**Kick-off: six-axis tray-handling robot**

Our customers' pulp-moulding lines still need a person beside each press, lifting out hot, damp trays and stacking them on a belt. We will build a floor-mounted six-axis industrial robot arm with a suction frame to take over that job. Plan for 300 a year.

**What it must do**
- Carry 12 kg at the tool flange, tool included, at full reach. Of that, 6 kg must be left for the load on the cups. The reference tray is 420 × 430 mm.
- Reach at least 1.4 m from the vertical turning axis to the wrist centre, over at least 300° around the base.
- Turn the three main axes at 120°/s or more and the wrist axes at 200°/s or more.
- Return to a taught point within ±0.5 mm.
- Hold its load when power fails, and know its position when power returns.
- If a main axis runs past its range at full speed, work should resume after small parts are changed on site.
- Run two shifts a day in warm mist and wet fibre, and be greased from outside.
- Weigh no more than 220 kg with its tool, and travel by crane in one piece.

**What it must fit**
- Floor plate: four M16 anchors on a 320 mm square.
- Tool flange: ISO 9409-1-50-4-M6.
- Control cabinet (separate project): 220 V AC servo supply, one lead with a size 24B heavy-duty plug.
- Air: 6 bar, 12 mm hose.

**Who makes it**
We are robot builders with a machine shop and hand assembly. We have no gear grinding, and tooling must suit 300 robots a year.

**Design reasoning**

**1. What the load asks of each joint**

The worst static case is the arm stretched level. The 12 kg alone asks 12 × 9.81 × (0.56 + 0.84 + 0.16) = 184 N m of the shoulder; the links ask more. With the links, and the tool counted on top of the 12 kg, I estimate at most 704 N m at J2 and 338 N m at J3. The brief counts the tool inside the 12 kg. With 6 kg on the cups instead of 12 kg at the flange, J2 needs 704 - 184 + 6 × 9.81 × 2.12 = 645 N m and J3, in the same way, 312 N m. At the wrist, 6 kg on the cups sits 0.72 m from the wrist centre: 6 × 9.81 × 0.72 = 42 N m. Wrist and tool add an estimated 36 N m, so J4 and J5 must each hold 78 N m.

**2. A plain serial arm, with the elbow motor at the elbow**

The alternative is a parallelogram that keeps the J3 motor at the shoulder. That motor weighs about 5 kg, so carrying it at the elbow costs J2 only 5 × 9.81 × 0.56 = 27 N m. A linkage would add several joints to seal against wet fibre in order to save that. The serial arm wins.

The shoulder stands 200 mm out and 450 mm up, the upper arm is 560 mm, and the forearm runs 800 mm along an axis 260 mm above J3. Reach is 200 + 560 + √(800² + 260²) = 1,601 mm. The tall elbow neck takes the harness entry and the sockets of the elbow motors.

**3. Bought reducers, sized by the weaker of motor and gear**

We cannot grind gears, so all six reducers are bought: cycloidal at J1 to J3, strain-wave at J4 to J6. Their own main bearings carry the links. Motor torque counts at 85 % efficiency through a cycloidal unit and 70 % through a strain-wave unit.

| Axis | Needs | Gives, rated | Set by | Speed |
|---|---|---|---|---|
| J1 | acceleration only | 490 N m, 1,225 peak | reducer | 148°/s |
| J2 | 645 N m | 700 N m | 6.4 × 129 × 0.85 | 139°/s |
| J3 | 312 N m | 340 N m | 3.2 × 126 × 0.85 | 142°/s |
| J4 | 78 N m | 82 N m | reducer | 300°/s |
| J5 | 78 N m | 87 N m | reducer | 225°/s |
| J6 | 6 × 9.81 × 0.12 = 7 N m | 22 N m | 0.64 × 50 × 0.7 | 360°/s |

Stretched out, J1 turns an estimated 144 kg m². Its peak gives 1,225 / 144 = 8.5 rad/s², so it reaches full speed in 0.3 s.

Every motor has a brake for power failure and a multi-turn absolute encoder. Two lithium cells in the base keep the turn counts.

**4. J1 is hollow, so the harness stays inside**

A motor on the J1 axis would be simpler, but the leads would then wrap round the outside through 340°. The motor stands beside the axis instead, and a 28-tooth pinion drives a 104-tooth ring on a hollow reducer: 32.5 × 104 / 28 = 121 to 1. Thirteen leads rise through a fixed sleeve with 38 mm acetal bushes. With 0.97 m free between clips, 170° of turn twists them 175° per metre.

**5. The upper arm is a closed tube**

When J1 accelerates, it twists the upright upper arm. An open channel with the same cheeks and outer wall would see about 115 MPa at 1,225 N m. The closed tube, about 98 × 89 mm with a 16 mm outer wall and the others 7.7 to 9 mm thick, sees 1,225,000 / (2 × 6,800 × 7.7) = 12 MPa. The 34 mm conduit runs inside it. The openings where the conduit enters and leaves are the weak sections, so they are arched at R34; their stress and fatigue life in normal running still have to be worked out.

Upper arm, elbow, forearm and wrist are A356 castings. Base and turret are ductile iron, since their weight lies on or near the J1 axis.

**6. Wrist motors lie across the forearm**

A motor directly on the J5 axis would stick out about 118 mm beside the fork. Both motors lie across the forearm instead, 325 and 225 mm behind the wrist, and drive by toothed belts of 5 mm pitch under side covers. The J6 belt turns a shaft on the J5 axis; a mitre pair takes the drive round the corner. J5 motion therefore turns J6 slightly, which the controller must correct. The fork supports the wrist on both sides: reducer left, floating ball bearing right.

**7. Hard stops that give way before the arm does**

Solid lugs would pass the whole blow into castings and reducers. J1 has a padded steel nose that meets a tapered S235 pin. The drive's peak is 1,225 / 0.171 = 7.2 kN; the pin's 27 mm root forms a full hinge at 225 × 27³ / 6 / 99 = 7.5 kN, as S235 bar over 16 mm thick yields at 225 MPa. Its skin yields from about 4.4 kN, so the drive's peak may leave a slight set. In a crash the pin bends and is replaced. Stretched out, J1 brings ½ × 144 × 2.58² = 480 J, enough to push the pin's head 480 / 7.5 = 64 mm. Whether the nose still catches it there, and how much energy the cups below take, must be worked out before release.

J2 and J3 meet through thin-walled S235 cups. The J2 wall yields at π × 18.6 × 1.4 × 225 = 18.4 kN, against (1,500 + 704) / 0.14 = 15.7 kN from drive and gravity. The J3 wall yields at 13.4 kN, against 12.1 kN. The wrist axes have software limits only.

**8. Suction frame**

Two rails of five cups hang under a frame of 30 mm aluminium profile. The tool weighs an estimated 6 kg. Ten cups at 24 N hold 240 N on a smooth surface, against 59 N for 6 kg at rest; damp pulp leaks air, so the grip must be tested. J1's full acceleration adds 6 × 8.5 × 2.32 = 118 N sideways, held only by friction, so a limit for loaded moves has to be set from that test. Sprung holders give 15 mm for uneven trays. The valve and ejector ride on the frame's rear bar, so the tubes under vacuum stay short.

**9. Leads and air**

- The conduit leaves the turret's side, passes through the upper arm and loops into the elbow, with slack for all of J3's travel.
- Five wrist leads pass through hollow J4. Over 0.51 m they twist about 335° per metre, against a permitted 360°.
- Plugs of different voltage differ in size, poles or coding.
- The air hose runs outside, with slack at J4 and at the wrist. J6's ±360° would wind it and the tool lead round the tool, so that range must be cut to what they allow. Between base and elbow it hangs free, so J1's turning drags it round the base; its length there must be tested.

**10. Making**

- Six castings: sand moulds with cores, 1.5° draft and 3 mm stock on machined faces. Patterns suit 300 a year.
- Side and back covers: injection-moulded ABS, 3 mm walls. One side cover fits both sides. Whether moulds pay at 300 robots a year is open until we have quotes.
- J1 gears: turned, hobbed and case-hardened.
- Shafts, spindle, cartridges, sleeve, large pulley, tool flange, boom, stop pin and crush cups: turned.
- Stop block and corner blocks: milled.
- Flat plates: laser cut.
- Frame bars: sawn profile.
- Bought: motors, reducers, belts, small pulleys, mitre gears, bearings, seals, connectors, cup holders, ejector.

**11. Assembly and service**

1. Fit the stop pin to the base. Build the J1 reducer, gear and stop block into the turret, lower it on and bolt it from below.
2. Fit the sleeve, J1 motor, J2 reducer and J2 motor, then the buffers and upper arm.
3. Build the elbow with its J3 drive on the bench and bolt it on.
4. Build the wrist into the forearm, tension both belts by sliding the motor plates, then join the forearm to the elbow and fit the J4 reducer, motor and belt from behind, with sealant under the motor's flange and plate. Tension this belt while the sealant is wet.
5. Pull in the harness, grease, zero the axes with a blade or pin, plug the pin's hole, and fit covers and tool.

Grease plugs at J1 to J3 and the mitre case are reached from outside. To change the J4 belt, rest the tool on a stand, since J4's brake holds only through this belt; then take off the back cover, draw five plugs, remove one guard and lift the motor's plate. Plate and cover go back on fresh sealant.

**12. Check against the brief**

- 12 kg at full reach, 6 kg on the cups: to be confirmed by weighing the arm with the changes below; on estimated masses there is about 8 % to spare at J2 and J3 but 5 % at most at J4. The tool's estimated 6 kg uses up its whole share of the 12 kg, so the finished tool must be weighed. Grip on damp pulp: to be tested.
- Reach 1.4 m over 300°: met by the arm, 1.6 m over 340°; the outside air hose is to be tested at both ends of J1's travel.
- Speeds: met; the slowest are 139°/s (main) and 225°/s (wrist).
- ±0.5 mm: to be tested. There are no encoders on the outputs, so reducer play counts.
- Holding and position after power loss: provided for in the arm by brakes and encoders; to be tested. The tray may still drop: the ejector's normally open valve keeps sucking without current, where a normally closed one would let go at once, but only while air comes. Holding the tray is missed until an air reserve has been sized and added.
- Crash recovery: missed; to be tested, with pins bent and cups crushed on a press first. I expect local yielding at the edges of the upper arm's openings, and J1's main bearing may pass its momentary rating when the arm is nearly upright. Both need inspection after a crash. The openings need thicker rims, whose size has to be worked out, and J1 a larger reducer, with base and turret widened round it, if the forces measured on the press overload its bearing; both add weight.
- Mist and fibre: missed; to be tested. Most joints and the three large motors' faces have seals, and the J4 motor's plate, which has none of its own, sits on sealant. The elbow's socket plate and conduit flange have neither yet and need gaskets. A plug shuts the hole for J5's zero pin, which would leave a 6 mm way into the right belt bay. The J5 reducer has no seal of its own: it needs a lip seal, for which the fork must make room. The J1 sleeve's mouth, open above the base's wiring, needs a boot that closes round its leads and still lets them turn with J1.
- Two shifts a day: not shown; the life of reducers, belts and twisting leads has to be calculated for the presses' cycle.
- Greasing from outside: met at J1 to J3 and the mitre gears; missed at the three strain-wave units, which have no ports. Each needs an inlet and an outlet plug, with passages to be worked out through the casting and into the reducer itself.
- 220 kg: an estimated 175 to 190 kg, to be weighed.
- Lifting in one piece: missed. Four M10 eyebolts in the foot lift the arm, but its tool must come off first. A transport pose with the tool on, balanced between the eyebolts and clear of the slings, must be worked out and proved in a trial lift.
- Floor, flange, cabinet and air interfaces: met, with four 18 mm holes on a 320 mm square, four M6 on a 50 mm circle, a size 24B connector and a 12 mm hose union.
- Known weak spot, still open: with 6 kg on the cups the rails sag 5 to 6 mm. The sprung holders only even out the cups; the 5 mm rails must become thicker, and the tool lighter elsewhere.

The model that follows doesn't show the changes named here yet; they must be made before release.

design.py (build123d, millimetres) builds the pieces and their assembly, and ends with product, the parts list, where each made piece names the folder of its shop programs. Its other words: bodies: what moves as one, the first standing still; joins: how the copies of a body hold; joints: a tree, each at 0 in the pose drawn; stops: copies that meet at the end of a range; couples: gears, screws, belts and cables; springs: their two ends; cables: drawn only; order: each copy with the way it comes from, and how far; show: about six seconds of the product at work; stands: false if it is held, hung or bolted down; mounted: what a wall, door or bench holds; yearly: how many are made in a year; spec: the ratings, loads, sizes and flows of such a product; drives: what moves each axis; tools: tool points with their payload. Part 1 of 5:

FILE: design.py
import functools
import math
from collections import Counter
from typing import NamedTuple

from build123d import *


X, Y, Z = Vector(1, 0, 0), Vector(0, 1, 0), Vector(0, 0, 1)
UP = (Align.CENTER, Align.CENTER, Align.MIN)


class Pattern(NamedTuple):
    """Screws of size m, at points of a face."""
    m: float
    points: tuple


def polar(r, angle, at=(0, 0)):
    return at[0] + r * math.cos(math.radians(angle)), at[1] + r * math.sin(math.radians(angle))


def ring(m, pcd, count, start=0):
    return Pattern(m, tuple(polar(pcd / 2, start + 360 * k / count) for k in range(count)))


def grid(m, xs, ys):
    return Pattern(m, tuple((x, y) for k, y in enumerate(ys) for x in xs[::(-1) ** k]))


def one(m):
    return Pattern(m, ((0, 0),))


def plane(origin, normal, x=None):
    """A face: its Z points out of the metal."""
    return Plane(origin, x or (Y if abs(normal.X) > 0.9 else X), normal)


def turned(on, angle, out=0):
    """The same face."""
    return Plane(on.location * Rot(0, 0, angle) * Pos(out, 0))


def oblong(x0, x1, y0, y1, r):
    """The four corner circles of a rounded rectangle."""
    return [(x1 - r, y0 + r, r), (x1 - r, y1 - r, r), (x0 + r, y1 - r, r), (x0 + r, y0 + r, r)]


def inset(circles, by):
    return [(x, y, r - by) for x, y, r in circles]


# ---- Axes
SHOULDER_OUT, SHOULDER_UP = 200, 450  # J1 to J2
UPPER_ARM = 560  # J2 to J3
ELBOW_OFFSET = 260  # J3 to J4
FOREARM = 800  # J3 to the wrist centre, along J4
WRIST_TO_FLANGE = 160
POSE_J3, POSE_J4, POSE_J5, POSE_J6 = -10, -18, 10.5, 18
J1_RANGE, J2_RANGE, J3_RANGE = (-170, 170), (-85, 150), (-150, 70)  # from the upright arm and level forearm
PAYLOAD, CUP_LOAD = 12, 6  # kg at the flange, tool included; what the suction tool leaves of it for its cups

FLOOR = Location()
ARM = Pos(SHOULDER_OUT, 0, SHOULDER_UP)
ELBOW = ARM * Pos(0, 0, UPPER_ARM) * Rot(0, POSE_J3, 0)
FORE = ELBOW * Pos(0, 0, ELBOW_OFFSET) * Rot(POSE_J4, 0, 0)
WRIST = FORE * Pos(FOREARM, 0, 0) * Rot(0, POSE_J5, 0)
TOOL = WRIST * Pos(WRIST_TO_FLANGE, 0, 0) * Rot(POSE_J6, 0, 0)

# ---- Shop sizes
STOCK, DRAFT = 3, 1.5  # on machined faces of castings; degrees
BLEND, EDGE = 8, 4  # inside and outside radii of castings
LEAD = 0.5  # lead-in of seats and pilots
PLAY, WIDE_PLAY = 0.03, 0.07  # off the diameter of a pilot, up to 63 and beyond
TIGHT = 0.02  # interference of a bearing's pressed ring
PILOT = 3  # depth of a pilot's recess
PITCH = {3: 0.5, 4: 0.7, 5: 0.8, 6: 1, 8: 1.25, 10: 1.5}
CLEAR = {3: 3.4, 4: 4.5, 5: 5.5, 6: 6.6, 8: 9, 10: 11, 16: 18}
HEAD = {3: 5.5, 4: 7, 5: 8.5, 6: 10, 8: 13, 10: 16}  # ISO 4762
HEX_KEY = {3: 2.5, 4: 3, 5: 4, 6: 5, 8: 6, 10: 8}
WASHER = {4: (4.3, 9, 0.8), 5: (5.3, 10, 1), 6: (6.4, 12, 1.6), 10: (10.5, 20, 2)}  # ISO 7089: bore, outside, thickness
SINK = {4: 8, 5: 10, 6: 11, 8: 14, 10: 18}  # counterbores
KEY_IN_SHAFT, KEY_IN_HUB = {3: 1.8, 5: 3, 6: 3.5}, {3: 1.4, 5: 2.3, 6: 2.8}  # DIN 6885
PLUG, PLUG_PITCH, PLUG_LENGTH = 10, 1, 8  # DIN 906 grease plugs
GLAND, GLAND_PITCH, GLAND_LENGTH = 16, 1.5, 25
O_RING, O_RING_GROOVE, O_RING_DEPTH = 2, 2.7, 1.6
DOWEL_HOLE, DRILL_POINT = {4: 5, 6: 7, 8: 10}, 3  # ISO 2338, by diameter: half of its length lies in each part
DOWEL_FLOAT, SLOT_SPARE = 0.5, 1  # each way along a dowel's slot, and under its end
ZERO_WIDTH, ZERO_LENGTH, ZERO_DEPTH = 8, 20, 8  # an 8 mm blade enters the two notches of a joint only at its zero


# ---- Servo motors: the flange's face is z = 0, the shaft points to +z, the sockets to +x
class Servo(NamedTuple):
    frame: float
    corner: float  # across the body's bevelled corners
    flange: float
    stator: float
    brake: float
    encoder: float
    cap_d: float
    pilot_d: float
    pilot: float
    bolts: Pattern
    shaft_d: float
    shaft: float
    key: float
    plug_d: float
    plug_rise: float
    plug_reach: float

    @property
    def shoulder(self):
        return self.pilot + 1

    @property
    def sockets(self):
        """Foot of the power socket and of the encoder socket, as (x, z)."""
        return (self.frame / 2, -0.62 * self.stator), (self.cap_d / 2, -self.stator - self.brake - self.encoder / 2)


SERVO_2000 = Servo(130, 128, 12, 110, 42, 32, 92, 110, 5, ring(8, 145, 4, 45), 22, 50, 6, 36, 90, 50)
SERVO_1000 = Servo(110, 112, 12, 95, 40, 30, 80, 95, 5, ring(8, 130, 4, 45), 19, 45, 6, 32, 66, 44)
SERVO_400 = Servo(60, 61, 7, 66, 32, 20, 54, 50, 3, ring(4, 70, 4, 45), 14, 30, 5, 13, 11, 15)
SERVO_200 = SERVO_400._replace(stator=49)
END_SCREW, END_THREAD = 5, 16  # in the shafts of the two large motors


# ---- Cycloidal reducers of J2 and J3: the case's seat is z = 0, the output looks to +z
class Cycloid(NamedTuple):
    d: float
    pilot_d: float
    depth: float
    output_d: float
    case_bolts: Pattern
    output_bolts: Pattern
    dowel: Pattern
    motor: Servo
    motor_face: float  # behind the seat
    gear_d: float
    ratio: int


RING_WIDTH, OUTPUT_FACE, OUTPUT_THREAD = 18, 31, 20
CYCLOID_J2 = Cycloid(190, 160, 38, 140, ring(8, 175, 12, 15), ring(10, 110, 10), ring(8, 110, 1, 90), SERVO_2000, 85, 36, 129)
CYCLOID_J3 = Cycloid(160, 130, 34, 112, ring(6, 146, 12, 15), ring(10, 84, 8, 22.5), ring(8, 84, 1, 90), SERVO_1000, 120, 32, 126)
INPUT_SCREW_GRIP, INPUT_STEM_D, REDUCER_SEAL = 30, 22, 8
DRIVE_SIDE = -50  # y of both reducers' seats
MOTOR_WALL = 24

# ---- J1: hollow cycloidal reducer, centre gear and sleeve; heights over the foot
J1_SEAT, J1_FLANGE_D, J1_FLANGE, J1_PILOT_D, J1_TOP, J1_BOTTOM = 198, 222, 20, 182, 226, 164
J1_CARRIER_D, J1_CARRIER_FOOT, J1_BORE, J1_HUB_D, J1_HUB_TOP = 160, 157, 57, 84, 241
J1_CASE_BOLTS, J1_CARRIER_BOLTS, J1_GEAR_BOLTS = ring(8, 204, 12), ring(10, 125, 8, 22.5), ring(5, 71, 6)
J1_DOWEL, J1_REDUCTION = ring(8, 125, 1), 32.5
MODULE, GEAR_TEETH, PINION_TEETH, BACKLASH = 1.5, 104, 28, 0.06
GEAR_WIDTH, GEAR_DISH_D, GEAR_DISH = 14, 130, 4
PINION_LENGTH, PINION_FACE, PINION_HUB_D = 45, 20, 34
END_WASHER_D, END_WASHER = 30, 3
SLEEVE_D, SLEEVE_BORE, SLEEVE_FLANGE_D, SLEEVE_FLANGE, SLEEVE_LENGTH = 52, 44, 84, 5, 140
SLEEVE_JOURNAL, SLEEVE_GROOVE, SLEEVE_TRACK = 33, 26, 30  # the journal seals in the carrier's bore, the track under the turret's lip seal
SLEEVE_BOLTS = ring(5, 72, 4, 45)
BUSH_BORE, BUSH_FLANGE_D, BUSH_FLANGE, BUSH_LENGTH = 38, 49, 3, 14  # one in each mouth of the sleeve keeps the leads off the steel
BEAD_D, BEAD_AT, BEAD_LAND, BEAD_PLAY = 44.7, 10, 1.5, 0.2  # the bush's bead snaps into a groove of the sleeve, and holds it in the cold
BEAD_GROOVE_D, BEAD_GROOVE = 45, 3
BEAD_GROOVES = (BEAD_AT - BEAD_PLAY - SLEEVE_FLANGE, SLEEVE_LENGTH - BEAD_AT + BEAD_PLAY - BEAD_GROOVE)
J1_SEAL = (50, 72, 8)
J1_MOTOR_ANGLE = 135
J1_MOTOR_AT = polar(MODULE * (GEAR_TEETH + PINION_TEETH) / 2, J1_MOTOR_ANGLE)


# ---- Hard stops
class Buffer(NamedTuple):
    """A mild steel cup whose thin wall folds up in a crash."""
    length: float
    wall: float


class Stop(NamedTuple):
    """A buffer at radius r. Its face lies on the ray at this angle, its lug on the anticlockwise (1) or clockwise (-1) side."""
    angle: float
    r: float
    side: int
    buffer: Buffer
    draft: float = 0


J1_OVERRUN, OVERRUN = 1, 2  # degrees past the range at which the stops of J1, and of J2 and J3, begin to bear
STOP_R, STOP_LENGTH, STOP_WIDTH, STOP_FLANGE, STOP_NOSE, STOP_REACH, STOP_ROOT = 171, 50, 84, 20, 18, 27, 7
STOP_BOLTS, STOP_SINK, STOP_THREAD = grid(10, (-29, 29), (-13, 13)), 11, 24
STOP_PAD = (48, STOP_REACH - STOP_ROOT, 8)
STOP_POCKET = oblong(-STOP_WIDTH / 2, STOP_WIDTH / 2, -STOP_LENGTH / 2 - 12, STOP_LENGTH / 2 + 7, 7)
STOP_BOSS, STOP_BOSS_HEIGHT = oblong(-62, 62, -STOP_LENGTH / 2, 40, 10), 52
BUTTRESS, BUTTRESS_TOP, PIN_HOLE_D, PIN_HOLE, PIN_PLAY = 76, 75, 34, 60, 0.2
PIN_ROOT_D, PIN_SHOULDER, PIN_HEAD = 27, 7, 24
PIN_HEAD_D = round(2 * (STOP_R * math.sin(math.radians(J1_RANGE[1] + J1_OVERRUN)) - STOP_PAD[2]) - STOP_NOSE, 1)
PIN_GROOVE_D, PIN_GROOVE, PIN_GROOVE_AT, PIN_SCREW, PIN_SCREW_LENGTH = 31, 8, 25, one(6), 20  # a set screw holds the pin by this groove
# J2 and J3: cast lugs meet through a crush buffer. It bears the drive's peak unharmed; in a crash at full speed and load it folds
# at a nearly even force, which the lugs outlast. The buffer is then renewed.
J2_BUFFER, J3_BUFFER = Buffer(40, 1.4), Buffer(30, 1)
BUFFER_D, BUFFER_RIM_D, BUFFER_RIM, BUFFER_SEAT, BUFFER_SCREW, BUFFER_THREAD = 20, 26, 2, 4, one(6), 14
BUFFER_LINE, LUG_HEIGHT, LUG_WIDTH, LUG = 18, 32, 30, 38  # the first two count from the reducer's seat; along the radius; along the blow
J2_STOP_R, ARM_LUG_ANGLE, ARM_LUG_SPAN = 140, 9, (110, 160)  # the flanks of the arm's lug are radial, and push straight along the buffers
ARM_LUG = [(*polar(side * EDGE, side * ARM_LUG_ANGLE, polar(r, 90 + side * ARM_LUG_ANGLE)), EDGE) for side in (-1, 1) for r in ARM_LUG_SPAN[::-side]]
J2_STOPS = [Stop(90 - limit + side * (OVERRUN + ARM_LUG_ANGLE), J2_STOP_R, side, J2_BUFFER) for limit, side in zip(J2_RANGE, (1, -1))]
J3_STRIKERS = ((76, 145), (240, 102))  # angle and radius on the elbow; each passes the other's buffer
J3_STOPS = [Stop(angle - limit + side * OVERRUN, r, side, J3_BUFFER, DRAFT) for (angle, r), limit, side in zip(J3_STRIKERS, J3_RANGE, (1, -1))]
J3_LONG_LUG, J3_WEB_LUG = 84, [(103, -64, 4), (113, -48, 4), (113, -34, 4), (84, -34, 4), (70, -64, 4)]
J3_WEB = [*J3_WEB_LUG[:2], (113, -28, 4), (55, 40, 4), (20, -64, 4)]
STRIKER, STRIKER_ROOT, STRIKER_ROOT_DEPTH = 28, [(112, 4, 4), (112, LUG - 4, 4), (54, 58, 4), (74, -26, 4)], 38

# ---- Base
FOOT, FOOT_HEIGHT, FOOT_CORNER, FOOT_WAIST = 380, 20, 34, 168
ANCHOR_SPAN, ANCHOR_SPOT, ANCHOR_SEAT = 320, 34, 18
ANCHORS = grid(16, (-ANCHOR_SPAN / 2, ANCHOR_SPAN / 2), (-ANCHOR_SPAN / 2, ANCHOR_SPAN / 2))
BASE_DOWELS = grid(10, (ANCHOR_SPAN / 2,), (-120, 120))
# Four eyebolts DIN 580 M10 lift the robot, without its tool, in the transport pose: J1 0, J2 -50, J3 70, J5 90.
EYEBOLTS, EYEBOLT_SPOT = grid(10, (-120, 120), (-ANCHOR_SPAN / 2, ANCHOR_SPAN / 2)), 28
BELL_FOOT_R, BELL_TOP_R, BELL_HEIGHT, BELL_WALL, WELL_R = 146, 136, 192, 10, 117
DECK_TOP, DECK_UNDER, DECK_SPOT_D, DECK_HOLE = J1_CARRIER_FOOT + PILOT, 140, 200, J1_BORE + 1
BOX_CLIP_X, SPACER, EARTH_AT, EARTH_ANGLE, EARTH_SCREW = -152, (6.4, 12, 20), (-35, -76), 150, 6
LOOP_R, LOOP_ANGLES, LOOP_LOW, LOOP_RISE, LOOP_BEND = 113, range(160, -191, -50), 32, 105, 45  # the J1 harness lies in one falling turn round the bell
BOX_REAR, BOX_HALF, BOX_TOP, BOX_WALL, BOX_ROOF = -232, 92, 168, 11, 18
BOX_ROOM = BOX_HALF - BOX_WALL - 2
PANEL_Z, PANEL_X, PANEL_HEIGHT, SHEET = 94, -172, 132, 2
REAR_PLATE_WIDTH, REAR_WINDOW, REAR_BOLTS = 160, (138, 96), grid(5, (-71, 71), (-57, 57))
SIDE_PANEL_WIDTH, SIDE_WINDOW, SIDE_BOLTS = 92, (64, 104), grid(4, (-38, 38), (-58, 0, 58))
REAR_PLATE, AIR_TAB_X, AIR_TAB_Y, AIR_TAB_R, AIR_HOLE = 5, -114, -34, 22, 22.5
CONNECTOR_CUT, CONNECTOR_DEPTH, CONNECTOR_BOLTS = (112, 35), 18, grid(4, (-65, 65), (-16, 16))  # heavy-duty housing, size 24B

# ---- Encoder batteries, behind the side panel
CELL_D, CELL_LENGTH, CELL_Y, CELL_PLATE_BOLTS = 18.5, 50, -25, grid(3, (-23, 23), (0,))
TIE_WIDTH, TIE, TIE_Y = 3.6, 1, (-13, 13)
BOARD, BOARD_THICK, BOARD_Y, STANDOFF, STANDOFF_D = (56, 38), 1.6, 27, 8, 4.2
BOARD_BOLTS = grid(3, (-23, 23), (-14, 14))
BOARD_SOCKETS = ((-11, -11), (11, -11), (0, 12))  # two cells, and the lead to the encoders, whose plug fits neither of theirs

# ---- Turret
DRUM_PLAN = [(0, 0, 140), (-70, 143, 24), (-143, 70, 24), (-152, -36, 38)]
DRUM_TOP, DRUM_ROOF, DRUM_WALL, DRUM_ROUND, DRUM_RING_R = 272, 259, 10, 10, 114
GEAR_ROOM_D, PINION_ROOM_D, PINION_ROOM_FLOOR, SEAL_LIP_D, J1_PAD_TOP = 170, 52, 223, 60, 286
DRUM_PLUGS = Pattern(PLUG, (polar(64, 60), polar(68, 270)))
DRAIN_R, DRAIN_ANGLE, DRAIN_Z, DRAIN_DEPTH, J1_ZERO_Y = 147, -12, 230, 64, 14
EAR_R, EAR_ROUND = 102, 8
WING_FACE, WING_BACK = DRIVE_SIDE + STOCK, -26
WING = [(SHOULDER_OUT, SHOULDER_UP, EAR_R - 4), (-148, 362, 38), (-176, 250, 10), (120, 240, 10), (209, 297, 27)]
WING_WINDOW = oblong(-148, -10, 284, 376, 24)
NECK = [(SHOULDER_OUT, SHOULDER_UP, EAR_R - 8), (56, 262, 10), (134, 216, 10), (224, 270, -76)]
NECK_POCKET, NECK_CORE = [(150, 341, 12), (109, 380, 9), (82, 292, 8), (126, 292, 8)], oblong(50, 118, -34, 24, 12)
TURRET_CLIP_Z, TURRET_CLIP_PAD = 297, oblong(-4, 40, -11, 11, 5)
CONDUIT_PLATE, CONDUIT_AT = 5, (-45, 345)
CONDUIT_PLATE_EDGE, CONDUIT_PLATE_BOLTS = oblong(-34, 58, -34, 52, 8), Pattern(5, ((48, -24), (48, 42), (-24, 42)))
CONDUIT_D, CONDUIT_HOLE, CONDUIT_FLANGE, CONDUIT_BOLTS = 34, 32, 52, grid(4, (-20, 20), (-20, 20))
FITTING_FLANGE, FITTING_BOSS, FITTING_BORE, FITTING_REACH = 5, 9, 26, 40
FITTING_NOSE_D, FITTING_NOSE = 30, CONDUIT_PLATE + 1  # it lines the plate's hole and keeps the leads off its edge

# ---- Upper arm: J2 is the origin
HUB_FACE, HUB_FLOOR, ARM_PARTING = DRIVE_SIDE - OUTPUT_FACE + PILOT, -100, -112
HUBS = ((0, 84, -130, 68, CYCLOID_J2), (UPPER_ARM, 72, -125, 56, CYCLOID_J3))  # height, radius, outer face, radius of the dish, reducer
BEAM = [(0, 82, -84, -127, 11), (50, 76, -84, -138, 12), (110, 61, -87, -163, 14), (170, 52, -93, -184, 16), (230, 50, -97, -187, 16), (295, 49, -98, -187, 16),
        (360, 49, -97, -186, 16), (415, 51, -93, -182, 16), (470, 58, -87, -156, 14), (520, 66, -84, -133, 12), (UPPER_ARM, 70, -84, -122, 11)]  # height, half width, inner and outer face, corner
ARM_OUTSIDE, ARM_WALL = -187, 16  # the outer wall ties the cheeks of both mouths together
TUNNEL = oblong(-40, 40, ARM_OUTSIDE + ARM_WALL, -107, 11)
MOUTH_HALF, MOUTH_R, MOUTHS = 38, 34, (166, 415)
ARM_CLIPS, ARM_CLIP_FACE, ARM_CLIP_BOSS_D, ARM_CLIP_THREAD = (125, 452), -118, 30, 32
ARM_HOLES = grid(5, (0,), (200, 384))  # for the user's brackets
CLIP_35 = (35, 15, 27, 6)  # bundle, band, reach to the screw, screw
CLIP_18, CLIP_12 = (18, 12, 17, 5), (12, 12, 14, 5)
CLIP_BAND, CLIP_LINER = 1, 1.8

# ---- Strain-wave units: the outer ring's seat is z = 0, the output looks to +z
WAVE_D, WAVE_RING, WAVE_OUTPUT_D, WAVE_OUTPUT, WAVE_SPIGOT_D, WAVE_HUB_D = 110, 12, 84, 12, 50, 42  # size 25, J4 and J5
WAVE_CASE_BOLTS, WAVE_OUTPUT_BOLTS, WAVE_SINK = ring(4, 100, 12, 15), ring(4, 66, 12, 15), 6
WAVE_BORE, WAVE_HUB_END, WAVE_HUB_BOLTS = 28, 22, ring(3, 35, 6)
WAVE_20_D, WAVE_20_OUTPUT_D, WAVE_20_OUTPUT, WAVE_20_SPIGOT_D, WAVE_20_HUB_D = 90, 72, 22, 60, 26  # size 20, J6
WAVE_20_CASE_BOLTS, WAVE_20_OUTPUT_BOLTS = ring(4, 81, 8, 22.5), ring(4, 48, 8, 22.5)
WAVE_DOWEL, WAVE_20_DOWEL = ring(4, 66, 1), ring(4, 48, 1)
J4_REDUCTION, J5_REDUCTION, J6_REDUCTION = 80, 100, 50

# ---- Belt drives, HTD 5M
BELT_PITCH, BELT_WIDTH, BELT_BACK, BELT_LAND = 5, 9, 1.2, 0.57
BELT_TOOTH = ((0.7, 1.85), (1.35, 1), (1.5, 0))
GROOVE_R, GROOVE_DEPTH = 1.6, 2.2
PULLEY_TEETH, PULLEY_HUB_D, PULLEY_HUB, PULLEY_FACE, PULLEY_FLANGE, PULLEY_SEAT = 30, 28, 6, 11, 1, 11
BELT_LINE = PULLEY_SEAT + PULLEY_HUB + PULLEY_FLANGE + PULLEY_FACE / 2  # from the motor's face
J4_PULLEY_TEETH, J4_PULLEY_FACE, J4_PULLEY_HUB_D, J4_PULLEY_HUB, J4_PULLEY_SINK = 36, 12, 50, 4.5, 3.5
J4_BELT_SPAN, J5_BELT_SPAN, J6_BELT_SPAN = 104.9, 325, 225
MOTOR_PLATE, MOTOR_PLATE_BOLTS, MOTOR_SLOT = 5, grid(5, (-27, 21), (-41, 41)), 12
MOTOR_PLATE_EDGE = [(32, -44, 6), (42, -30, 6), (42, 30, 6), (32, 44, 6), (-36, 44, 6), (-36, -44, 6)]
MOTOR_PLATE_EYE = Pattern(5, ((42, 0),))  # a spring balance pulls here with 100 N while the plate's screws are tightened
BELT_TAKE_UP = 3  # of the slot; the rest slackens the belt, so that it passes the pulleys' flanges
BELT_SLACK, J4_BELT_SLACK = MOTOR_SLOT - BELT_TAKE_UP, 4  # J4's large pulley has no flanges
J4_SEAT_EDGE, MOTOR_SEAT_EDGE = ([(x + (BELT_TAKE_UP if x > 0 else -slack), y, r + 1) for x, y, r in MOTOR_PLATE_EDGE] for slack in (J4_BELT_SLACK, BELT_SLACK))
J4_WINDOW = oblong(-35, 37, -33, 33, 6)  # in an outer wall: the plate shuts it wherever it is set
MOTOR_WINDOW = oblong(-40, 53, -33, 33, 6)  # under the side covers: the plugs pass at +x

# ---- Elbow housing: J3 is the origin
ELBOW_DRUM_R = 86
ELBOW_NECK = [(0, -78, 78, -44, 64, 14), (55, -58, 76, -46, 64, 15), (110, -6, 84, -50, 62, 17), (160, 31, 97, -53, 59, 18), (215, 35, 118, -54, 55, 20), (ELBOW_OFFSET, 36, 138, -52, 52, 22)]  # height, rear, front, right, left, corner
NECK_ROOM = [(96, -6, 71, -40, 53, 9), (130, 23, 80, -43, 52, 10), (165, 41, 89, -45, 50, 10), (202, 44, 103, -46, 47, 10)]
NECK_SUMP, NECK_SUMP_SIDES = [(61, 68, 8), (61, 100, 8), (24, 92, 8)], (-34, 46)  # hollows the corner between drum and neck
BARREL_REAR, BARREL_FRONT, BARREL_REAR_R, BARREL_R, BARREL_ROOM_D = 30, 157, 65, 62, 92
PAN = [(0, 0, 66), (-24, -74, 26), (28, -74, 26), (142, -36, 24), (142, 36, 24)]  # round the J4 axis, as (y, z)
PAN_FLOOR, PAN_FRONT, RIM, RIM_BOSS_D, RIM_SCREW = 58, 68, 7, 12, 5.5
PAN_BOLTS = Pattern(4, tuple(polar(r - RIM_SCREW, a, (y, z)) for (y, z, r), a in zip(PAN, (120, 225, 300, 315, 45))))
PAN_WAY = oblong(-32, 34, -90, -62, 10)  # for the wrist's cables
NECK_RIB, NECK_RIB_SIDES = [(32, 146), (68, 164, 12), (68, 203), (55, 203), (32, 178, 12)], (36, 58)  # carries the neck's rear wall across the pan to the barrel
J4_SEAT, J4_WAIST_D, J4_WAIST = 64, 90, 26
J4_BEARING, J4_SEAL = (80, 100, 10), (80, 100, 10)
ELBOW_CONDUIT = (64, -63, 184)
SOCKETS_AT, SOCKET_PLATE, SOCKET_PLATE_EDGE, SOCKET_PLATE_BOLTS = (49, 66, 121), 3, oblong(-36, 36, -36, 36, 7), grid(4, (-29, 29), (-29, 29))
HAND_HOLE = oblong(-27, 27, -27, 27, 13)
M17, M23 = (17, 22), (23, 27)  # round servo connectors: thread and outside
SOCKETS = [((-14, -14), M17), ((14, -14), M17), ((12.5, 12.5), M23), ((-14, 14), M17)]  # J4 power and encoder above, J3 power and encoder below
SOCKET_NUT, SOCKET_BACK, SOCKET_FRONT, JUMPER_OUTLET, JUMPER_SWIVEL = 3, 12, 15, (28, 29), 45
COVER_WALL, COVER_FOOT, NOTCH_D = 3, 4, 10
BACK_COVER, BACK_COVER_TAPER, BACK_COVER_ROUND, COVER_SKIRT = 46, 12, 12, 2
BACK_COVER_EDGE = [(y, -z, r) for y, z, r in PAN[::-1]]
ELBOW_CLIP = (105, ELBOW_OFFSET + 60)

# ---- J4 spindle and cable sleeve
SPINDLE_REAR, SPINDLE_RIM, FOREARM_REAR = J4_SEAT + WAVE_OUTPUT, BARREL_FRONT + 1, 178
SPINDLE_BODY_D, SPINDLE_BORE, SPINDLE_SPIGOT_D, SPINDLE_JOURNAL = 78, 38, 90, 26
SPINDLE_BOLTS, SPINDLE_DOWEL, SPINDLE_SINK = ring(6, 108, 8, 22.5), ring(6, 108, 1), 8
LINER_D, LINER_BORE, LINER_FLANGE_D, LINER_FLANGE, LINER_LENGTH = 26, 22, 44, 5, 57

# ---- Guard of the J4 pulley: it grips the wrist's leads on the axis and carries their sockets
GUARD_POST, GUARD_POSTS, POST_SPOT, POST_STUD = 35, grid(4, (-40, 40), (50,)), 12, 8
GUARD_EDGE = [(0, 0, 34), (40, 50, 6), (30, 77, 5), (-30, 77, 5), (-40, 50, 6)]
GROMMET_HOLE, GROMMET = 25, 6
WRIST_LEADS = (6, 5, 6, 5, 6)  # J5 power, J5 encoder, J6 power, J6 encoder, tool
WRIST_LAY = [polar(6, a) for a in (198, 126, 270, 54, 342)]
WRIST_SOCKETS = [(13 * k, 68) for k in range(-2, 3)]
WRIST_SOCKET, WRIST_SOCKET_CUT, WRIST_SOCKET_BACK, WRIST_PLUG_TOP = (10, 16), (10.2, 19.8), 16, 9
LATCH, LATCH_LENGTH, LATCH_WIDTH = 0.4, 2, 4  # a barb on each side of the plug catches in a window of the socket
CODING_RIB, POWER_CODE, ENCODER_CODE, TOOL_CODE = 1, -2, 0, 2  # the place of a rib on the plug and its slot in the socket

# ---- Forearm: the origin lies on J4, over J3
FORK_HALF, FORK_R, SLOT_HALF, SLOT_END = 74, 67, 51, 656
FOREARM_ROWS = [(190, 60, 60, 58), (240, 62, 63, 56), (295, 66, 71, 44), (355, 71, 77, 24), (425, 75, 77, 9), (490, 76, 77, 4), (645, 71, 77, 4), (FOREARM, 66, 77, 4), (FOREARM + 80, 63, 77, 4)]  # along, half height, half width, corner
FOREARM_ROOM = [(196, 42, 42, 36), (225, 51, 51, 43), (295, 58, 52, 34), (355, 63, 50, 16), (490, 68, 50, 8), (SLOT_END - 8, 62, 50, 8)]
FOREARM_COLLAR, FOREARM_BORE = 20, 84
TOOLING_HOLES = Pattern(6, ((365, 0), (636, -44), (636, 44)))  # through both bays
SIDE_COVER = [(FOREARM, 0, 63), (490, 0, 72), (365, 0, 42)]
SIDE_COVER_EDGE = [SIDE_COVER[0], SIDE_COVER[1], SIDE_COVER[2], SIDE_COVER[1]]
SIDE_COVER_HEIGHT, SIDE_COVER_ROUND, RAMP_FROM, RAMP_TO, RAMP_LOW = 21, 7, 440, 315, 7
SIDE_COVER_BOLTS = Pattern(4, ((FOREARM + 59.5, 0), (690, 61), (490, 67), (329, 0), (490, -67), (690, -61)))
SIDE_COVER_SLOT = 6  # for the two end screws, under their heads: a moulding's length varies
BAY_FLOOR, BAY_SEAT, CHEEK, CHEEK_PAD_R = 57, 60, 64, 61
J5_BEARING, J5_ZERO = (60, 78, 10), ring(6, 100, 1, 30)  # at J5's zero a pin passes through the right cheek into the wrist
WRIST_CLIP = (533, 50, 43)  # inside, reached through the J6 motor's window
FOREARM_CLIP, FOREARM_GLAND = (545, 73), (635, 70)  # along, height of the spot face
CLIP_SPOT_D, GLAND_SPOT_D = 44, 26

# ---- Wrist housing: the wrist centre is the origin
WRIST_SIDE, WRIST_R, WRIST_BOSS_D, WRIST_FRONT, WRIST_NOSE_R = 48, 52, 86, 146, 55
WRIST_ROWS = [(-60, 49, 49, 44, 9), (0, 51, 51, 44, 9), (25, 53, 76, 44, 11), (50, 55, 98, 45, 16), (90, 56, 104, 48, 36), (112, 54, 78, 51, 48), (126, 52, 52, 52, 50)]  # along, under, over, half width, corner
HUMP_ROOMS, HUMP_ROOM_HALF = ([(54, 64, 20), (80, 67, 23)], [(14, 26, 9), (50, 62, 12)]), 26  # air over the gears' grease
WRIST_NOSE, GEAR_CASE, CARTRIDGE_ROOM_D, J6_SEAT = 114, 31, 70, 112
WRIST_FILLER, FILLER_SPOT_D = (86, -42, 72), 28
WRIST_DRAIN = (-5, 0, -51)
WRIST_PORT_DEPTHS = (15, 20)  # drain and filler open into the gears' case
J6_SEAL = (70, 90, 10)

# ---- Mitre drive: two like cartridges, measured from the wrist centre
MITRE_TEETH, MITRE_FACE, MITRE_BORE, MITRE_HUB_D, MITRE_FRONT, MITRE_BACK, SET_SCREW = 20, 6.5, 10, 22, 12, 30, 5
SHIM = (MITRE_BORE, 16, 0.5)  # DIN 988; chosen at assembly, it sets the gears' backlash
MITRE_SET_FACE = plane((MITRE_HUB_D / 2, 0, 24), X)
SHAFT_BEARING, SHAFT_BEARINGS, SHAFT_COLLAR_D = (15, 28, 7), (33, 50), 18
SHAFT_SEAL, CARTRIDGE_GROOVE = (15, 30, 7), 44
SHAFT_STEP, SHAFT_END = BAY_SEAT + PULLEY_SEAT, 90
SHAFT_KEYS = ((3, 10, 23), (5, 16, 80.5))  # width, length, middle
CARTRIDGE_NOSE_D, CARTRIDGE_LIP_D, CARTRIDGE_FLANGE_D, CARTRIDGE_END = 36, 24, 65, 68
CARTRIDGE_BOLTS, CARTRIDGE_SINK = ring(4, 48, 4, 45), 5
CIRCLIP, CIRCLIP_GROOVE_D, CIRCLIP_GROOVE = 1.2, 29.4, 1.3  # DIN 472, 28 mm

# ---- Tool flange, ISO 9409-1-50-4-M6: its face is the origin
FLANGE_PILOT_D, FLANGE_PILOT, FLANGE_RECESS_D, FLANGE_RECESS = 63, 6, 31.5, 20
FLANGE_BOLTS, FLANGE_DOWEL, FLANGE_SINK = ring(6, 50, 4, 45), ring(6, 50, 1, 90), 13
FLANGE_LENGTH = WRIST_TO_FLANGE - J6_SEAT - WAVE_20_OUTPUT + PILOT

# ---- Suction tool: the flange's face is the origin
ADAPTER_D, ADAPTER, ADAPTER_SINK, BOOM_BOLTS, BOOM_DOWEL = 90, 14, 6.5, ring(6, 76, 4), ring(6, 76, 1, 45)
BOOM_FLANGE, BOOM_ROOT_D, BOOM_STEP, BOOM_D = 10, 62, 130, 50
BOOM_BORE, BOOM_WALL, BOOM_HOLLOW, TONGUE, TONGUE_THREAD = 64, 4, 190, 40, 11
BAR, BAR_SLOT, BAR_LIP, BAR_CORE, BAR_PORTS = 30, 8.2, 2.2, 6.8, grid(4.2, (-11.6, 11.6), (-11.6, 11.6))  # 30 x 30 profile, slot 8
FRAME_REAR, FRAME_FRONT, FRAME_HALF = 265, 785, 295
BOOM_PLATE, BOOM_PLATE_REACH, BOOM_PLATE_ARM, BOOM_PLATE_TAIL = 4, 115, 38, 20  # over and under the rear bar, measured from its middle
TONGUE_BOLTS, CROSS_BOLTS, SPINE_BOLTS = grid(6, (-45, -25), (-10, 10)), grid(6, (0,), (-28, 28)), grid(6, (35, 70, 105), (0,))
SPINE_SCREW = 16  # an M8 button head in the front bar's slot
CORNER_OUT, CORNER_IN, CORNER_HEIGHT, CORNER_ROUND, CORNER_GRIP = 18, 28, 36, 4, 12
RAILS, RAIL_WIDTH, RAIL, RAIL_SLOT = (-160, 160), 25, 5, 30
CUPS, ELBOW_SWIVEL = (440, 500, 560, 620, 680), 35
STEM_D, STEM_TOP, STEM_BOTTOM, NUT, CUP_HEIGHT = 12, 2, -64, 6, 31
STROKE, PLUNGER_FLATS, PLUNGER_FOOT, PLUNGER_HEAD = 15, 6, 12, 7
SPRING_D, SPRING_WIRE, SPRING_FITTED, SPRING_FREE = 10, 0.7, 25, 32  # 2.6 N at rest, 8 N at the end of the stroke
VALVE_PLATE, VALVE_PLATE_HALF, VALVE_PLATE_BOLTS = 5, [(-36, 44, 8), (38, 44, 4), (38, 72, 4), (56, 72, 4)], grid(6, (0,), (-35, 35))
EJECTOR_X, EJECTOR, EJECTOR_LUG, EJECTOR_BOLTS = -24, (72, 24, 42), 5, grid(4, (0,), (-18, 18))
MANIFOLD_X, MANIFOLD, MANIFOLD_PITCH, MANIFOLD_BOLTS = 47, 15, 12, grid(4, (0,), (-65, 65))
HOSE_D, TUBE_D, SIGNAL_D, PORT, G_EIGHTH = 12, 6, 6, 7, 9.73
AIR_THREAD, AIR_SHANK, AIR_ENDS, ELBOW_OUTLET, EJECTOR_PORTS = 22, 14, (-26, 20), (16, 11), (16, 36)
EXHAUST, SILENCER_D, SILENCER = (20, 16, 32), 18, 80
TRAY, TRAY_HEIGHT, TRAY_WALL = (420, 430), 42, 3


def clip_height(clip):
    return clip[0] / 2 + CLIP_LINER + CLIP_BAND


# ---- The faces that parts seat on, each in its link's coordinates
LEAN = math.radians(DRAFT)
BASE_REAR = plane((BOX_REAR + PANEL_Z * math.tan(LEAN), 0, PANEL_Z), Vector(-math.cos(LEAN), 0, math.sin(LEAN)), -Y)
BASE_SIDE = plane((PANEL_X, -BOX_HALF + PANEL_Z * math.tan(LEAN), PANEL_Z), Vector(0, -math.cos(LEAN), math.sin(LEAN)))
PANEL_INSIDE = Plane(BASE_SIDE.origin, -X, -BASE_SIDE.z_dir)
BASE_DECK, BASE_UNDER = plane((0, 0, DECK_TOP), Z), plane((0, 0, DECK_UNDER), -Z)
BASE_STOP, PIN_SCREW_FACE = plane((STOP_R, 0, BUTTRESS_TOP), Z), plane((STOP_R + BUTTRESS / 2 + 1, 0, BUTTRESS_TOP - PIN_HOLE + PIN_GROOVE_AT), X)
PIN_SCREW_THREAD = PIN_SCREW_FACE.origin.X - STOP_R - PIN_GROOVE_D / 2
BOX_CLIP, EARTH_SEAT = plane((BOX_CLIP_X, BOX_ROOM, PANEL_Z), -Y, -Z), plane((*EARTH_AT, DECK_UNDER), -Z, Vector(*polar(1, EARTH_ANGLE)))
TURRET_FOOT, TURRET_ROOF, TURRET_DECK = plane((0, 0, J1_SEAT), -Z), plane((0, 0, DRUM_ROOF), -Z), plane((0, 0, DRUM_TOP), Z)
J1_PAD = plane((*J1_MOTOR_AT, J1_PAD_TOP), Z, Vector(*polar(1, J1_MOTOR_ANGLE - 90)))
TURRET_STOP, TURRET_DRAIN = plane((-STOP_R, 0, J1_SEAT), -Z, Y), plane((*polar(DRAIN_R, DRAIN_ANGLE), DRAIN_Z), Vector(*polar(1, DRAIN_ANGLE)), Z)
TURRET_CONDUIT, TURRET_CLIP = plane((CONDUIT_AT[0], WING_FACE, CONDUIT_AT[1]), -Y), plane((0, -clip_height(CLIP_35), TURRET_CLIP_Z), Y)
J2_SEAT = plane((SHOULDER_OUT, DRIVE_SIDE, SHOULDER_UP), -Y)
J2_PAD = plane((SHOULDER_OUT, DRIVE_SIDE + CYCLOID_J2.motor_face, SHOULDER_UP), Y, Z)
J3_SEAT = plane((0, DRIVE_SIDE, 0), -Y)
J3_PAD = plane((0, DRIVE_SIDE + CYCLOID_J3.motor_face, 0), Y, -Z)
ARM_HUBS, ARM_FLANK = [plane((0, HUB_FACE, z), Y) for z, *_ in HUBS], plane((0, ARM_OUTSIDE, 0), -Y)
ARM_J2, ARM_J3 = (plane((0, DRIVE_SIDE, z), -Y) for z, *_ in HUBS)  # where the reducers' seats lie
ARM_CLIP_SEATS = [plane((0, ARM_CLIP_FACE, z), -Y) for z in ARM_CLIPS]
PAN_FACE = plane((BARREL_REAR, 0, ELBOW_OFFSET), X)  # looks into the housing
J4_RING = plane((J4_SEAT, 0, ELBOW_OFFSET), -X)
J4_PAD = plane((PAN_FLOOR, J4_BELT_SPAN, ELBOW_OFFSET), -X)
BARREL_FACE = plane((BARREL_FRONT, 0, ELBOW_OFFSET), X)
ELBOW_INLET, SOCKET_FACE, POST_SEAT = plane(ELBOW_CONDUIT, -Y), plane(SOCKETS_AT, Y), plane((PAN_FLOOR, 0, ELBOW_OFFSET), -X)
ELBOW_CLIP_SEAT = plane((ELBOW_CLIP[0], 0, ELBOW_CLIP[1]), Z, Y)
FOREARM_FACE = plane((FOREARM_REAR, 0, 0), -X)
J5_RING, J5_SUPPORT = plane((FOREARM, BAY_SEAT, 0), Y), plane((FOREARM, -CHEEK, 0), -Y)
J5_PAD, J6_PAD = plane((FOREARM - J5_BELT_SPAN, BAY_SEAT, 0), Y, -X), plane((FOREARM - J6_BELT_SPAN, -BAY_SEAT, 0), -Y, -X)
COVER_SEATS = [plane((0, side * FORK_HALF, 0), Y * side) for side in (-1, 1)]
FOREARM_CLIP_SEAT = plane((FOREARM_CLIP[0], 0, FOREARM_CLIP[1]), Z, Y)
FOREARM_GLAND_SEAT = plane((FOREARM_GLAND[0], 0, FOREARM_GLAND[1]), Z)
WRIST_CLIP_SEAT = plane(WRIST_CLIP, -Y, -Z)
WRIST_LEFT, WRIST_RIGHT = plane((0, WRIST_SIDE, 0), Y), plane((0, -WRIST_SIDE, 0), -Y)
WRIST_FACE, J6_RING, J6_CARTRIDGE = (plane((x, 0, 0), X) for x in (WRIST_FRONT, J6_SEAT, WRIST_SIDE))
WRIST_PORTS = [plane(WRIST_DRAIN, -Z), plane(WRIST_FILLER, -Y)]
BOOM_FLATS = [plane((0, side * BAR / 2, FRAME_REAR - ADAPTER), Y * side, Z) for side in (-1, 1)]
EJECTOR_EXHAUST = plane(EXHAUST, Y)

# The zero notches begin at these origins and run out along x. J6 is at zero when the flange's dowel hole lines up with the notch in the nose.
BASE_ZERO, TURRET_ZERO = plane((BELL_TOP_R - 12, J1_ZERO_Y, BELL_HEIGHT), Z), plane((DRUM_PLAN[0][2] - 12, J1_ZERO_Y, J1_SEAT), -Z)
EAR_ZERO, ELBOW_ZERO = turned(J2_SEAT, 0, EAR_R - 12), turned(J3_SEAT, 0, ELBOW_DRUM_R - 12)
HUB_ZEROS = [turned(on, 0, r - 11) for on, (_, r, *_) in zip(ARM_HUBS, HUBS)]
BARREL_ZERO, NOSE_ZERO = turned(BARREL_FACE, 90, BARREL_R - 9), turned(WRIST_FACE, 90, WRIST_NOSE_R - 7)  # J6's blade is pinned to the flange's dowel hole
SPINDLE_ZERO = turned(Plane.XY.offset(FOREARM_REAR - SPINDLE_REAR), 90, BARREL_R - 9)


def flipped(on):
    """The same face, seen from its other side."""
    return Plane(on.origin, on.x_dir, -on.z_dir)


def mirrored(pattern):
    """A pattern as it lies on the flipped face."""
    return Pattern(pattern.m, tuple((x, -y) for x, y in pattern.points))


def grease_ports(unit):
    """Inlet and outlet beside the motor's flange."""
    return ring(PLUG, unit.motor.frame + 15, 2, 90)


def on_ray(on, pattern):
    """The face at a dowel, with its x pointing away from the axis."""
    (x, y), = pattern.points
    return turned(on, math.degrees(math.atan2(y, x)), math.hypot(x, y))


def clip_screw(clip):
    return Pattern(clip[3], ((clip[2], 0),))


def buffer_seat(on, stop):
    """The face of the lug that a buffer is screwed to; it leans with the lug's draft."""
    ray, lean = turned(on, stop.angle), math.tan(math.radians(stop.draft))
    return Plane(ray.from_local_coords((stop.r, stop.side * stop.buffer.length, BUFFER_LINE)), ray.x_dir, -stop.side * ray.y_dir - lean * ray.z_dir)


def lug_plan(stop, thickness, spare=0):
    """The lug behind a buffer, with x along the stop's ray."""
    near, half = stop.buffer.length, LUG_WIDTH / 2 + spare
    return oblong(stop.r - half, stop.r + half, *sorted((stop.side * near, stop.side * (near + thickness))), EDGE)


# ---- Features


def polygon(points):
    """A face through corners (x, y); a third number rounds the corner, or bevels it if negative."""
    marks = []
    for before, (x, y, *size), after in zip(points[-1:] + points[:-1], points, points[1:] + points[:1]):
        at, size = Vector(x, y), size[0] if size else 0
        back, on = (Vector(*before[:2]) - at).normalized(), (Vector(*after[:2]) - at).normalized()
        half = math.radians(back.get_angle(on)) / 2
        run = size / math.tan(half) if size > 0 else -size
        middle = at + (back + on).normalized() * (size / math.sin(half) - size) if size > 0 else None
        marks.append((at + back * run, middle, at + on * run))
    edges = []
    for (start, middle, end), (following, *_) in zip(marks, marks[1:] + marks[:1]):
        if (end - start).length > 1e-6:
            edges.append(Edge.make_line(start, end) if middle is None else Edge.make_three_point_arc(start, middle, end))
        edges.append(Edge.make_line(end, following))
    return Face(Wire(edges))

def outline(circles):
    """The face inside a band laid anticlockwise round circles (x, y, r); a negative r is a hollow."""
    pairs = list(zip(circles, circles[1:] + circles[:1]))
    ways = [math.degrees(math.atan2(b[1] - a[1], b[0] - a[0]) - math.acos((a[2] - b[2]) / math.dist(a[:2], b[:2]))) for a, b in pairs]
    edges = []
    for (a, b), arrive, leave in zip(pairs, ways[-1:] + ways[:-1], ways):
        sweep = (leave - arrive) % 360 - 360 * (a[2] < 0)
        edges.append(Edge.make_three_point_arc(*(polar(a[2], arrive + sweep * k / 2, a) for k in range(3))))
        edges.append(Edge.make_line(polar(a[2], leave, a), polar(b[2], leave, b)))
    return Face(Wire(edges))


def turn(on, profile, mode=Mode.ADD):
    """Revolves a profile of (r, z) about the normal of a face."""
    revolve(Plane(on.origin, on.x_dir, -on.y_dir) * polygon(profile), Axis(on.origin, on.z_dir), mode=mode)


def slab(on, circles, height, taper=0, mode=Mode.ADD):
    extrude(on * outline(circles), amount=height, taper=taper, mode=mode)


def disc(on, d, z0, z1, points=((0, 0),), mode=Mode.ADD):
    with Locations(*(on * Pos(x, y, z0) for x, y in points)):
        Cylinder(d / 2, z1 - z0, align=UP, mode=mode)


def drill(on, points, d, depth):
    disc(on, d, -depth, 0, points, Mode.SUBTRACT)


def tap(on, pattern, depth):
    drill(on, pattern.points, pattern.m, depth)


def clear(on, pattern, depth, sink=0):
    """Clearance holes, counterbored so deep."""
    drill(on, pattern.points, CLEAR[pattern.m], depth)
    if sink:
        drill(on, pattern.points, SINK[pattern.m], sink)


def skim(on, d, points=((0, 0),), stock=STOCK + 1):
    """Machines a round face."""
    disc(on, d, 0, stock, points, Mode.SUBTRACT)


def seat(on, d, depth):
    """A fitting bore with its lead-in."""
    turn(on, [(0, 1), (0, -depth), (d / 2, -depth), (d / 2, -LEAD), (d / 2 + LEAD, 0), (d / 2 + LEAD, 1)], Mode.SUBTRACT)


def sealed_seat(on, motor):
    """A motor's pilot bore, with the recess of its face seal round it."""
    drill(on, [(0, 0)], motor.pilot_d + 2 * O_RING_GROOVE, O_RING_DEPTH)
    seat(on.offset(-O_RING_DEPTH), motor.pilot_d, motor.pilot)


def dowel_hole(on, pattern, spare=0):
    drill(on, pattern.points, pattern.m, DOWEL_HOLE[pattern.m] + spare)


def dowel_slot(on, pattern):
    """The pilot centres a joint and the dowel only clocks it: its slot is close across and free along the radius."""
    into, ends = flipped(on_ray(on, pattern)), [(side * DOWEL_FLOAT, 0, (pattern.m + PLAY) / 2) for side in (-1, 1)]
    slab(into, ends, DOWEL_HOLE[pattern.m] + SLOT_SPARE, mode=Mode.SUBTRACT)
    slab(into, inset(ends, -LEAD), LEAD, 45, Mode.SUBTRACT)


def zero_notch(on, depth=ZERO_DEPTH):
    slots(on, [(ZERO_LENGTH / 2, 0)], ZERO_LENGTH, ZERO_WIDTH, depth)


def outside_groove(d, z0, z1):
    turn(Plane.XY, [(d / 2, z0), (d / 2 + 3, z0), (d / 2 + 3, z1), (d / 2, z1)], Mode.SUBTRACT)


def o_ring_groove(d, z):
    outside_groove(d - 2 * O_RING_DEPTH, z - O_RING_GROOVE / 2, z + O_RING_GROOVE / 2)


def keyway(on, d, width, z0, z1):
    with Locations(on * Pos(0, 0, z0)):
        Box(d / 2 + KEY_IN_HUB[width], width, z1 - z0, align=(Align.MIN, Align.CENTER, Align.MIN), mode=Mode.SUBTRACT)


def key(d, width, length, middle, mode=Mode.ADD):
    """A round-ended key, or its seat, on the +x side of a shaft along z."""
    with BuildSketch(Plane((d / 2 - KEY_IN_SHAFT[width], 0, middle), Z, X)) as shape:
        SlotOverall(length, width)
    extrude(shape.sketch, amount=width, mode=mode)


def flow(rows, at, draft=DRAFT):
    """A smooth solid through rows (along, a0, a1, b0, b1, corner) on the X, Y and Z of a plane; its sides lean in from b = 0, the parting."""
    rates = [[(v - u) / (b[0] - a[0]) for u, v in zip(a, b)] for a, b in zip(rows, rows[1:])]
    slopes = [rates[0], *([2 * p * q / (p + q) if p * q > 0 else 0 for p, q in zip(a, b)] for a, b in zip(rates, rates[1:])), rates[-1]]
    count, lean, sections = 2 * len(rows), math.tan(math.radians(draft)), []
    for i in range(count + 1):
        s = rows[0][0] + (rows[-1][0] - rows[0][0]) * i / count
        k = max(j for j in range(len(rows) - 1) if rows[j][0] <= s)
        h = rows[k + 1][0] - rows[k][0]
        t = (s - rows[k][0]) / h
        _, a0, a1, b0, b1, r = [(1 + 2 * t) * (1 - t) ** 2 * a + t * (1 - t) ** 2 * h * p + t * t * (3 - 2 * t) * b + t * t * (t - 1) * h * q
                                for a, b, p, q in zip(rows[k], rows[k + 1], slopes[k], slopes[k + 1])]
        r0, r1 = min(r, -b0 - 1), min(r, b1 - 1)
        shape = polygon([(a1, 0), (a1 - b1 * lean, b1, r1), (a0 + b1 * lean, b1, r1), (a0, 0), (a0 - b0 * lean, b0, r0), (a1 + b0 * lean, b0, r0)])
        sections.append(at * (Plane.YZ.offset(s) * shape.outer_wire()))
    return Solid.make_loft(sections)


def centred(rows):
    return [(s, -a, a, -b, b, r) for s, a, b, r in rows]


def round_end(x, r, half):
    """Rounds the end of a link about the y axis through x, with draft to both sides."""
    with BuildPart() as waste:
        with Locations((x, 0, 0)):
            Box(2 * r, 2 * half, 3 * r, align=(Align.MIN, Align.CENTER, Align.CENTER))
        edge = r - (half + 1) * math.tan(LEAN)
        turn(plane((x, 0, 0), Y, -X), [(0, -half - 1), (edge, -half - 1), (r, 0), (edge, half + 1), (0, half + 1)], Mode.SUBTRACT)
    add(waste.part, mode=Mode.SUBTRACT)


def flank(teeth, backlash):
    """One flank of an involute tooth from root to tip, as (radius, degrees from the tooth's middle)."""
    pitch, angle = MODULE * teeth / 2, math.radians(20)
    base, root = pitch * math.cos(angle), pitch - 1.25 * MODULE
    roll = lambda r: math.tan(a := math.acos(min(base / r, 1))) - a
    half = lambda r: math.degrees((math.pi * MODULE / 2 - backlash) / (2 * pitch) + roll(pitch) - roll(r))
    working = [pitch + MODULE * k for k in (-0.85, -0.4, 0, 0.5, 1)]
    return [(root, half(working[0]) + math.degrees(0.28 * MODULE / root)), *((r, half(r)) for r in working)]


def gear_face(teeth):
    side, step, edges = flank(teeth, BACKLASH), 360 / teeth, []
    for k in range(teeth):
        rise, fall = ([polar(r, k * step + way * a) for r, a in side] for way in (-1, 1))
        edges += [Edge.make_line(*rise[:2]), Edge.make_spline([Vector(p) for p in rise[1:]]), Edge.make_three_point_arc(rise[-1], polar(side[-1][0], k * step), fall[-1]),
                  Edge.make_spline([Vector(p) for p in fall[:0:-1]]), Edge.make_line(*fall[1::-1]),
                  Edge.make_three_point_arc(fall[0], polar(side[0][0], (k + 0.5) * step), polar(side[0][0], (k + 1) * step - side[0][1]))]
    return Face(Wire(edges))


def pulley_radius(teeth):
    """Over the teeth."""
    return teeth * BELT_PITCH / (2 * math.pi) - BELT_LAND


def grooves(teeth, z0, width):
    with BuildSketch(Plane.XY.offset(z0)) as cuts:
        with PolarLocations(pulley_radius(teeth) - GROOVE_DEPTH + 2 * GROOVE_R, teeth):
            SlotOverall(4 * GROOVE_R, 2 * GROOVE_R)
    extrude(cuts.sketch, amount=width, mode=Mode.SUBTRACT)


# ---- Castings: each is its skin with machining stock, less its cored room, then machined

ALONG_X, ALONG_Z = Plane((0, 0, 0), X, Y), Plane((0, 0, 0), Z, Y)  # lofts that part on y = 0


@functools.cache
def base_skin():
    c, w = FOOT / 2, FOOT_WAIST
    side = [(c, -c, FOOT_CORNER), (c, -100, 20), (w, -70, 20), (w, 70, 20), (c, 100, 20)]
    with BuildPart() as skin:
        corners = [(*polar(math.hypot(x, y), math.degrees(math.atan2(y, x)) + 90 * k), r) for k in range(4) for x, y, r in side]
        extrude(Plane.XY.offset(-STOCK) * polygon(corners), amount=FOOT_HEIGHT + STOCK, taper=DRAFT)
        fillet(skin.edges().group_by(Axis.Z)[-1], EDGE)
        with BuildPart(mode=Mode.PRIVATE) as bell:
            foot = STOCK * math.tan(LEAN)
            slab(Plane.XY.offset(-STOCK), oblong(BOX_REAR - foot, -60, -BOX_HALF - foot, BOX_HALF + foot, 12), BOX_TOP + STOCK, DRAFT)
            fillet(bell.edges().group_by(Axis.Z)[-1], EDGE)
            turn(Plane.XY, [(0, -STOCK), (BELL_FOOT_R + 1, -STOCK), (BELL_TOP_R, BELL_HEIGHT, EDGE), (0, BELL_HEIGHT)])
            fillet([e for e in bell.edges(Select.NEW) if e.center().Z > 0], BLEND)
        add(bell.part)
        fillet([e for e in skin.edges(Select.NEW) if abs(e.center().Z - FOOT_HEIGHT) < 1e-3 and e.center().X > -90], BLEND)
        with BuildPart(mode=Mode.PRIVATE) as buttress:
            half = BUTTRESS / 2 + (BUTTRESS_TOP + STOCK) * math.tan(LEAN)
            slab(Plane.XY.offset(-STOCK), [(WELL_R, 0, half), (STOP_R, 0, half)], BUTTRESS_TOP + STOCK, DRAFT)
            fillet(buttress.edges().group_by(Axis.Z)[-1], EDGE)
        add(buttress.part)
        fillet([e for e in skin.edges(Select.NEW) if e.center().Z > 0], 3)
        turn(Plane.XY, [(0, DECK_TOP), (WELL_R - 1, DECK_TOP, 5), (WELL_R, BELL_HEIGHT + 1), (0, BELL_HEIGHT + 1)], Mode.SUBTRACT)
    return skin.part


@functools.cache
def base_room():
    with BuildPart() as room:
        half = BOX_ROOM
        slab(plane((BOX_REAR + BOX_WALL + 2, 0, 0), X), oblong(-half, half, FOOT_HEIGHT, BOX_TOP - BOX_ROOF, 10), 84)
        fillet(room.edges().filter_by(Plane.YZ), 3)
        turn(Plane.XY, [(0, -10), (BELL_FOOT_R - BELL_WALL, -10), (BELL_TOP_R - BELL_WALL, DECK_UNDER - STOCK, 14), (0, DECK_UNDER - STOCK)])
        slab(plane((BOX_REAR + 40, 0, 0), X), oblong(-half + 14, half - 14, FOOT_HEIGHT, DECK_UNDER - 16, 14), 110)
        for on, (w, h) in ((BASE_REAR, REAR_WINDOW), (BASE_SIDE, SIDE_WINDOW)):
            slab(on.offset(-2 * BOX_WALL), oblong(-w / 2, w / 2, -h / 2, h / 2, 8), 2 * BOX_WALL + 6)
    return room.part


def make_base():
    with BuildPart() as base:
        add(base_skin())
        add(base_room(), mode=Mode.SUBTRACT)
        split(bisect_by=Plane.XY)
        skim(Plane.XY.offset(ANCHOR_SEAT), ANCHOR_SPOT, ANCHORS.points)
        clear(Plane.XY.offset(ANCHOR_SEAT), ANCHORS, ANCHOR_SEAT)
        drill(Plane.XY.offset(FOOT_HEIGHT), BASE_DOWELS.points, BASE_DOWELS.m, FOOT_HEIGHT)
        skim(Plane.XY.offset(ANCHOR_SEAT), EYEBOLT_SPOT, EYEBOLTS.points)
        tap(Plane.XY.offset(ANCHOR_SEAT), EYEBOLTS, ANCHOR_SEAT)
        seat(BASE_DECK, J1_CARRIER_D, PILOT)
        dowel_slot(BASE_DECK.offset(-PILOT), J1_DOWEL)
        zero_notch(BASE_ZERO)
        seat(BASE_STOP, PIN_HOLE_D, PIN_HOLE)
        tap(PIN_SCREW_FACE, PIN_SCREW, PIN_SCREW_THREAD)
        skim(BASE_UNDER, DECK_SPOT_D)
        seat(BASE_UNDER, DECK_HOLE, DECK_TOP - DECK_UNDER)
        clear(BASE_UNDER, J1_CARRIER_BOLTS, DECK_TOP - DECK_UNDER)
        tap(BASE_UNDER, SLEEVE_BOLTS, 10)
        tap(BOX_CLIP, clip_screw(CLIP_35), BOX_HALF - BOX_ROOM)
        tap(EARTH_SEAT, one(EARTH_SCREW), 10)
        tap(BASE_REAR, REAR_BOLTS, 16)
        tap(BASE_SIDE, SIDE_BOLTS, 16)
    return base.part


def drive_housing(unit, on, r):
    """The drum that holds a cycloidal reducer at one end and its motor at the other."""
    far, lean = -unit.motor_face, math.tan(LEAN)
    turn(on, [(0, STOCK), (r - 5, STOCK), (r - 5, 0), (r - 1.5, -3, 3), (r, DRIVE_SIDE), (r + (far - DRIVE_SIDE) * lean - 0.5, far + 2, EAR_ROUND), (r - 13, far + 1), (r - 13, far - STOCK), (0, far - STOCK)])


def drive_room(unit, on):
    r, bore, wall = unit.pilot_d / 2 - STOCK, unit.motor.pilot_d / 2 - STOCK, MOTOR_WALL - unit.motor_face
    turn(on, [(0, 10), (r, 10), (r, wall, 4), (bore, wall), (bore, -unit.motor_face - 10), (0, -unit.motor_face - 10)])
    disc(turned(on, 90), PLUG + 4, wall, wall + 10, grease_ports(unit).points)


def drive_seats(unit, on, pad, r):
    skim(on, 2 * r)
    seat(on, unit.pilot_d, unit.depth + 2)
    tap(on, unit.case_bolts, 2.5 * unit.case_bolts.m)
    skim(pad, 2 * r)
    sealed_seat(pad, unit.motor)
    tap(pad, unit.motor.bolts, 16)
    tap(pad, grease_ports(unit), MOTOR_WALL + 4)


def blend(a, b, r, where=lambda edge: True):
    """Adds two bodies with a fillet along their seam."""
    with BuildPart(mode=Mode.PRIVATE) as pair:
        add(a)
        add(b)
        fillet([edge for edge in pair.edges(Select.NEW) if where(edge)], r)
    add(pair.part)


@functools.cache
def turret_drum():
    with BuildPart() as drum:
        slab(Plane.XY.offset(J1_SEAT - STOCK), DRUM_PLAN, DRUM_TOP - J1_SEAT + STOCK, DRAFT)
        fillet(drum.edges().group_by(Axis.Z)[-1], DRUM_ROUND)
        half = SERVO_2000.frame / 2 + 1
        slab(J1_PAD.offset(-24), oblong(-half, half, -half, half, 14), 24 + STOCK, DRAFT)
    return drum.part
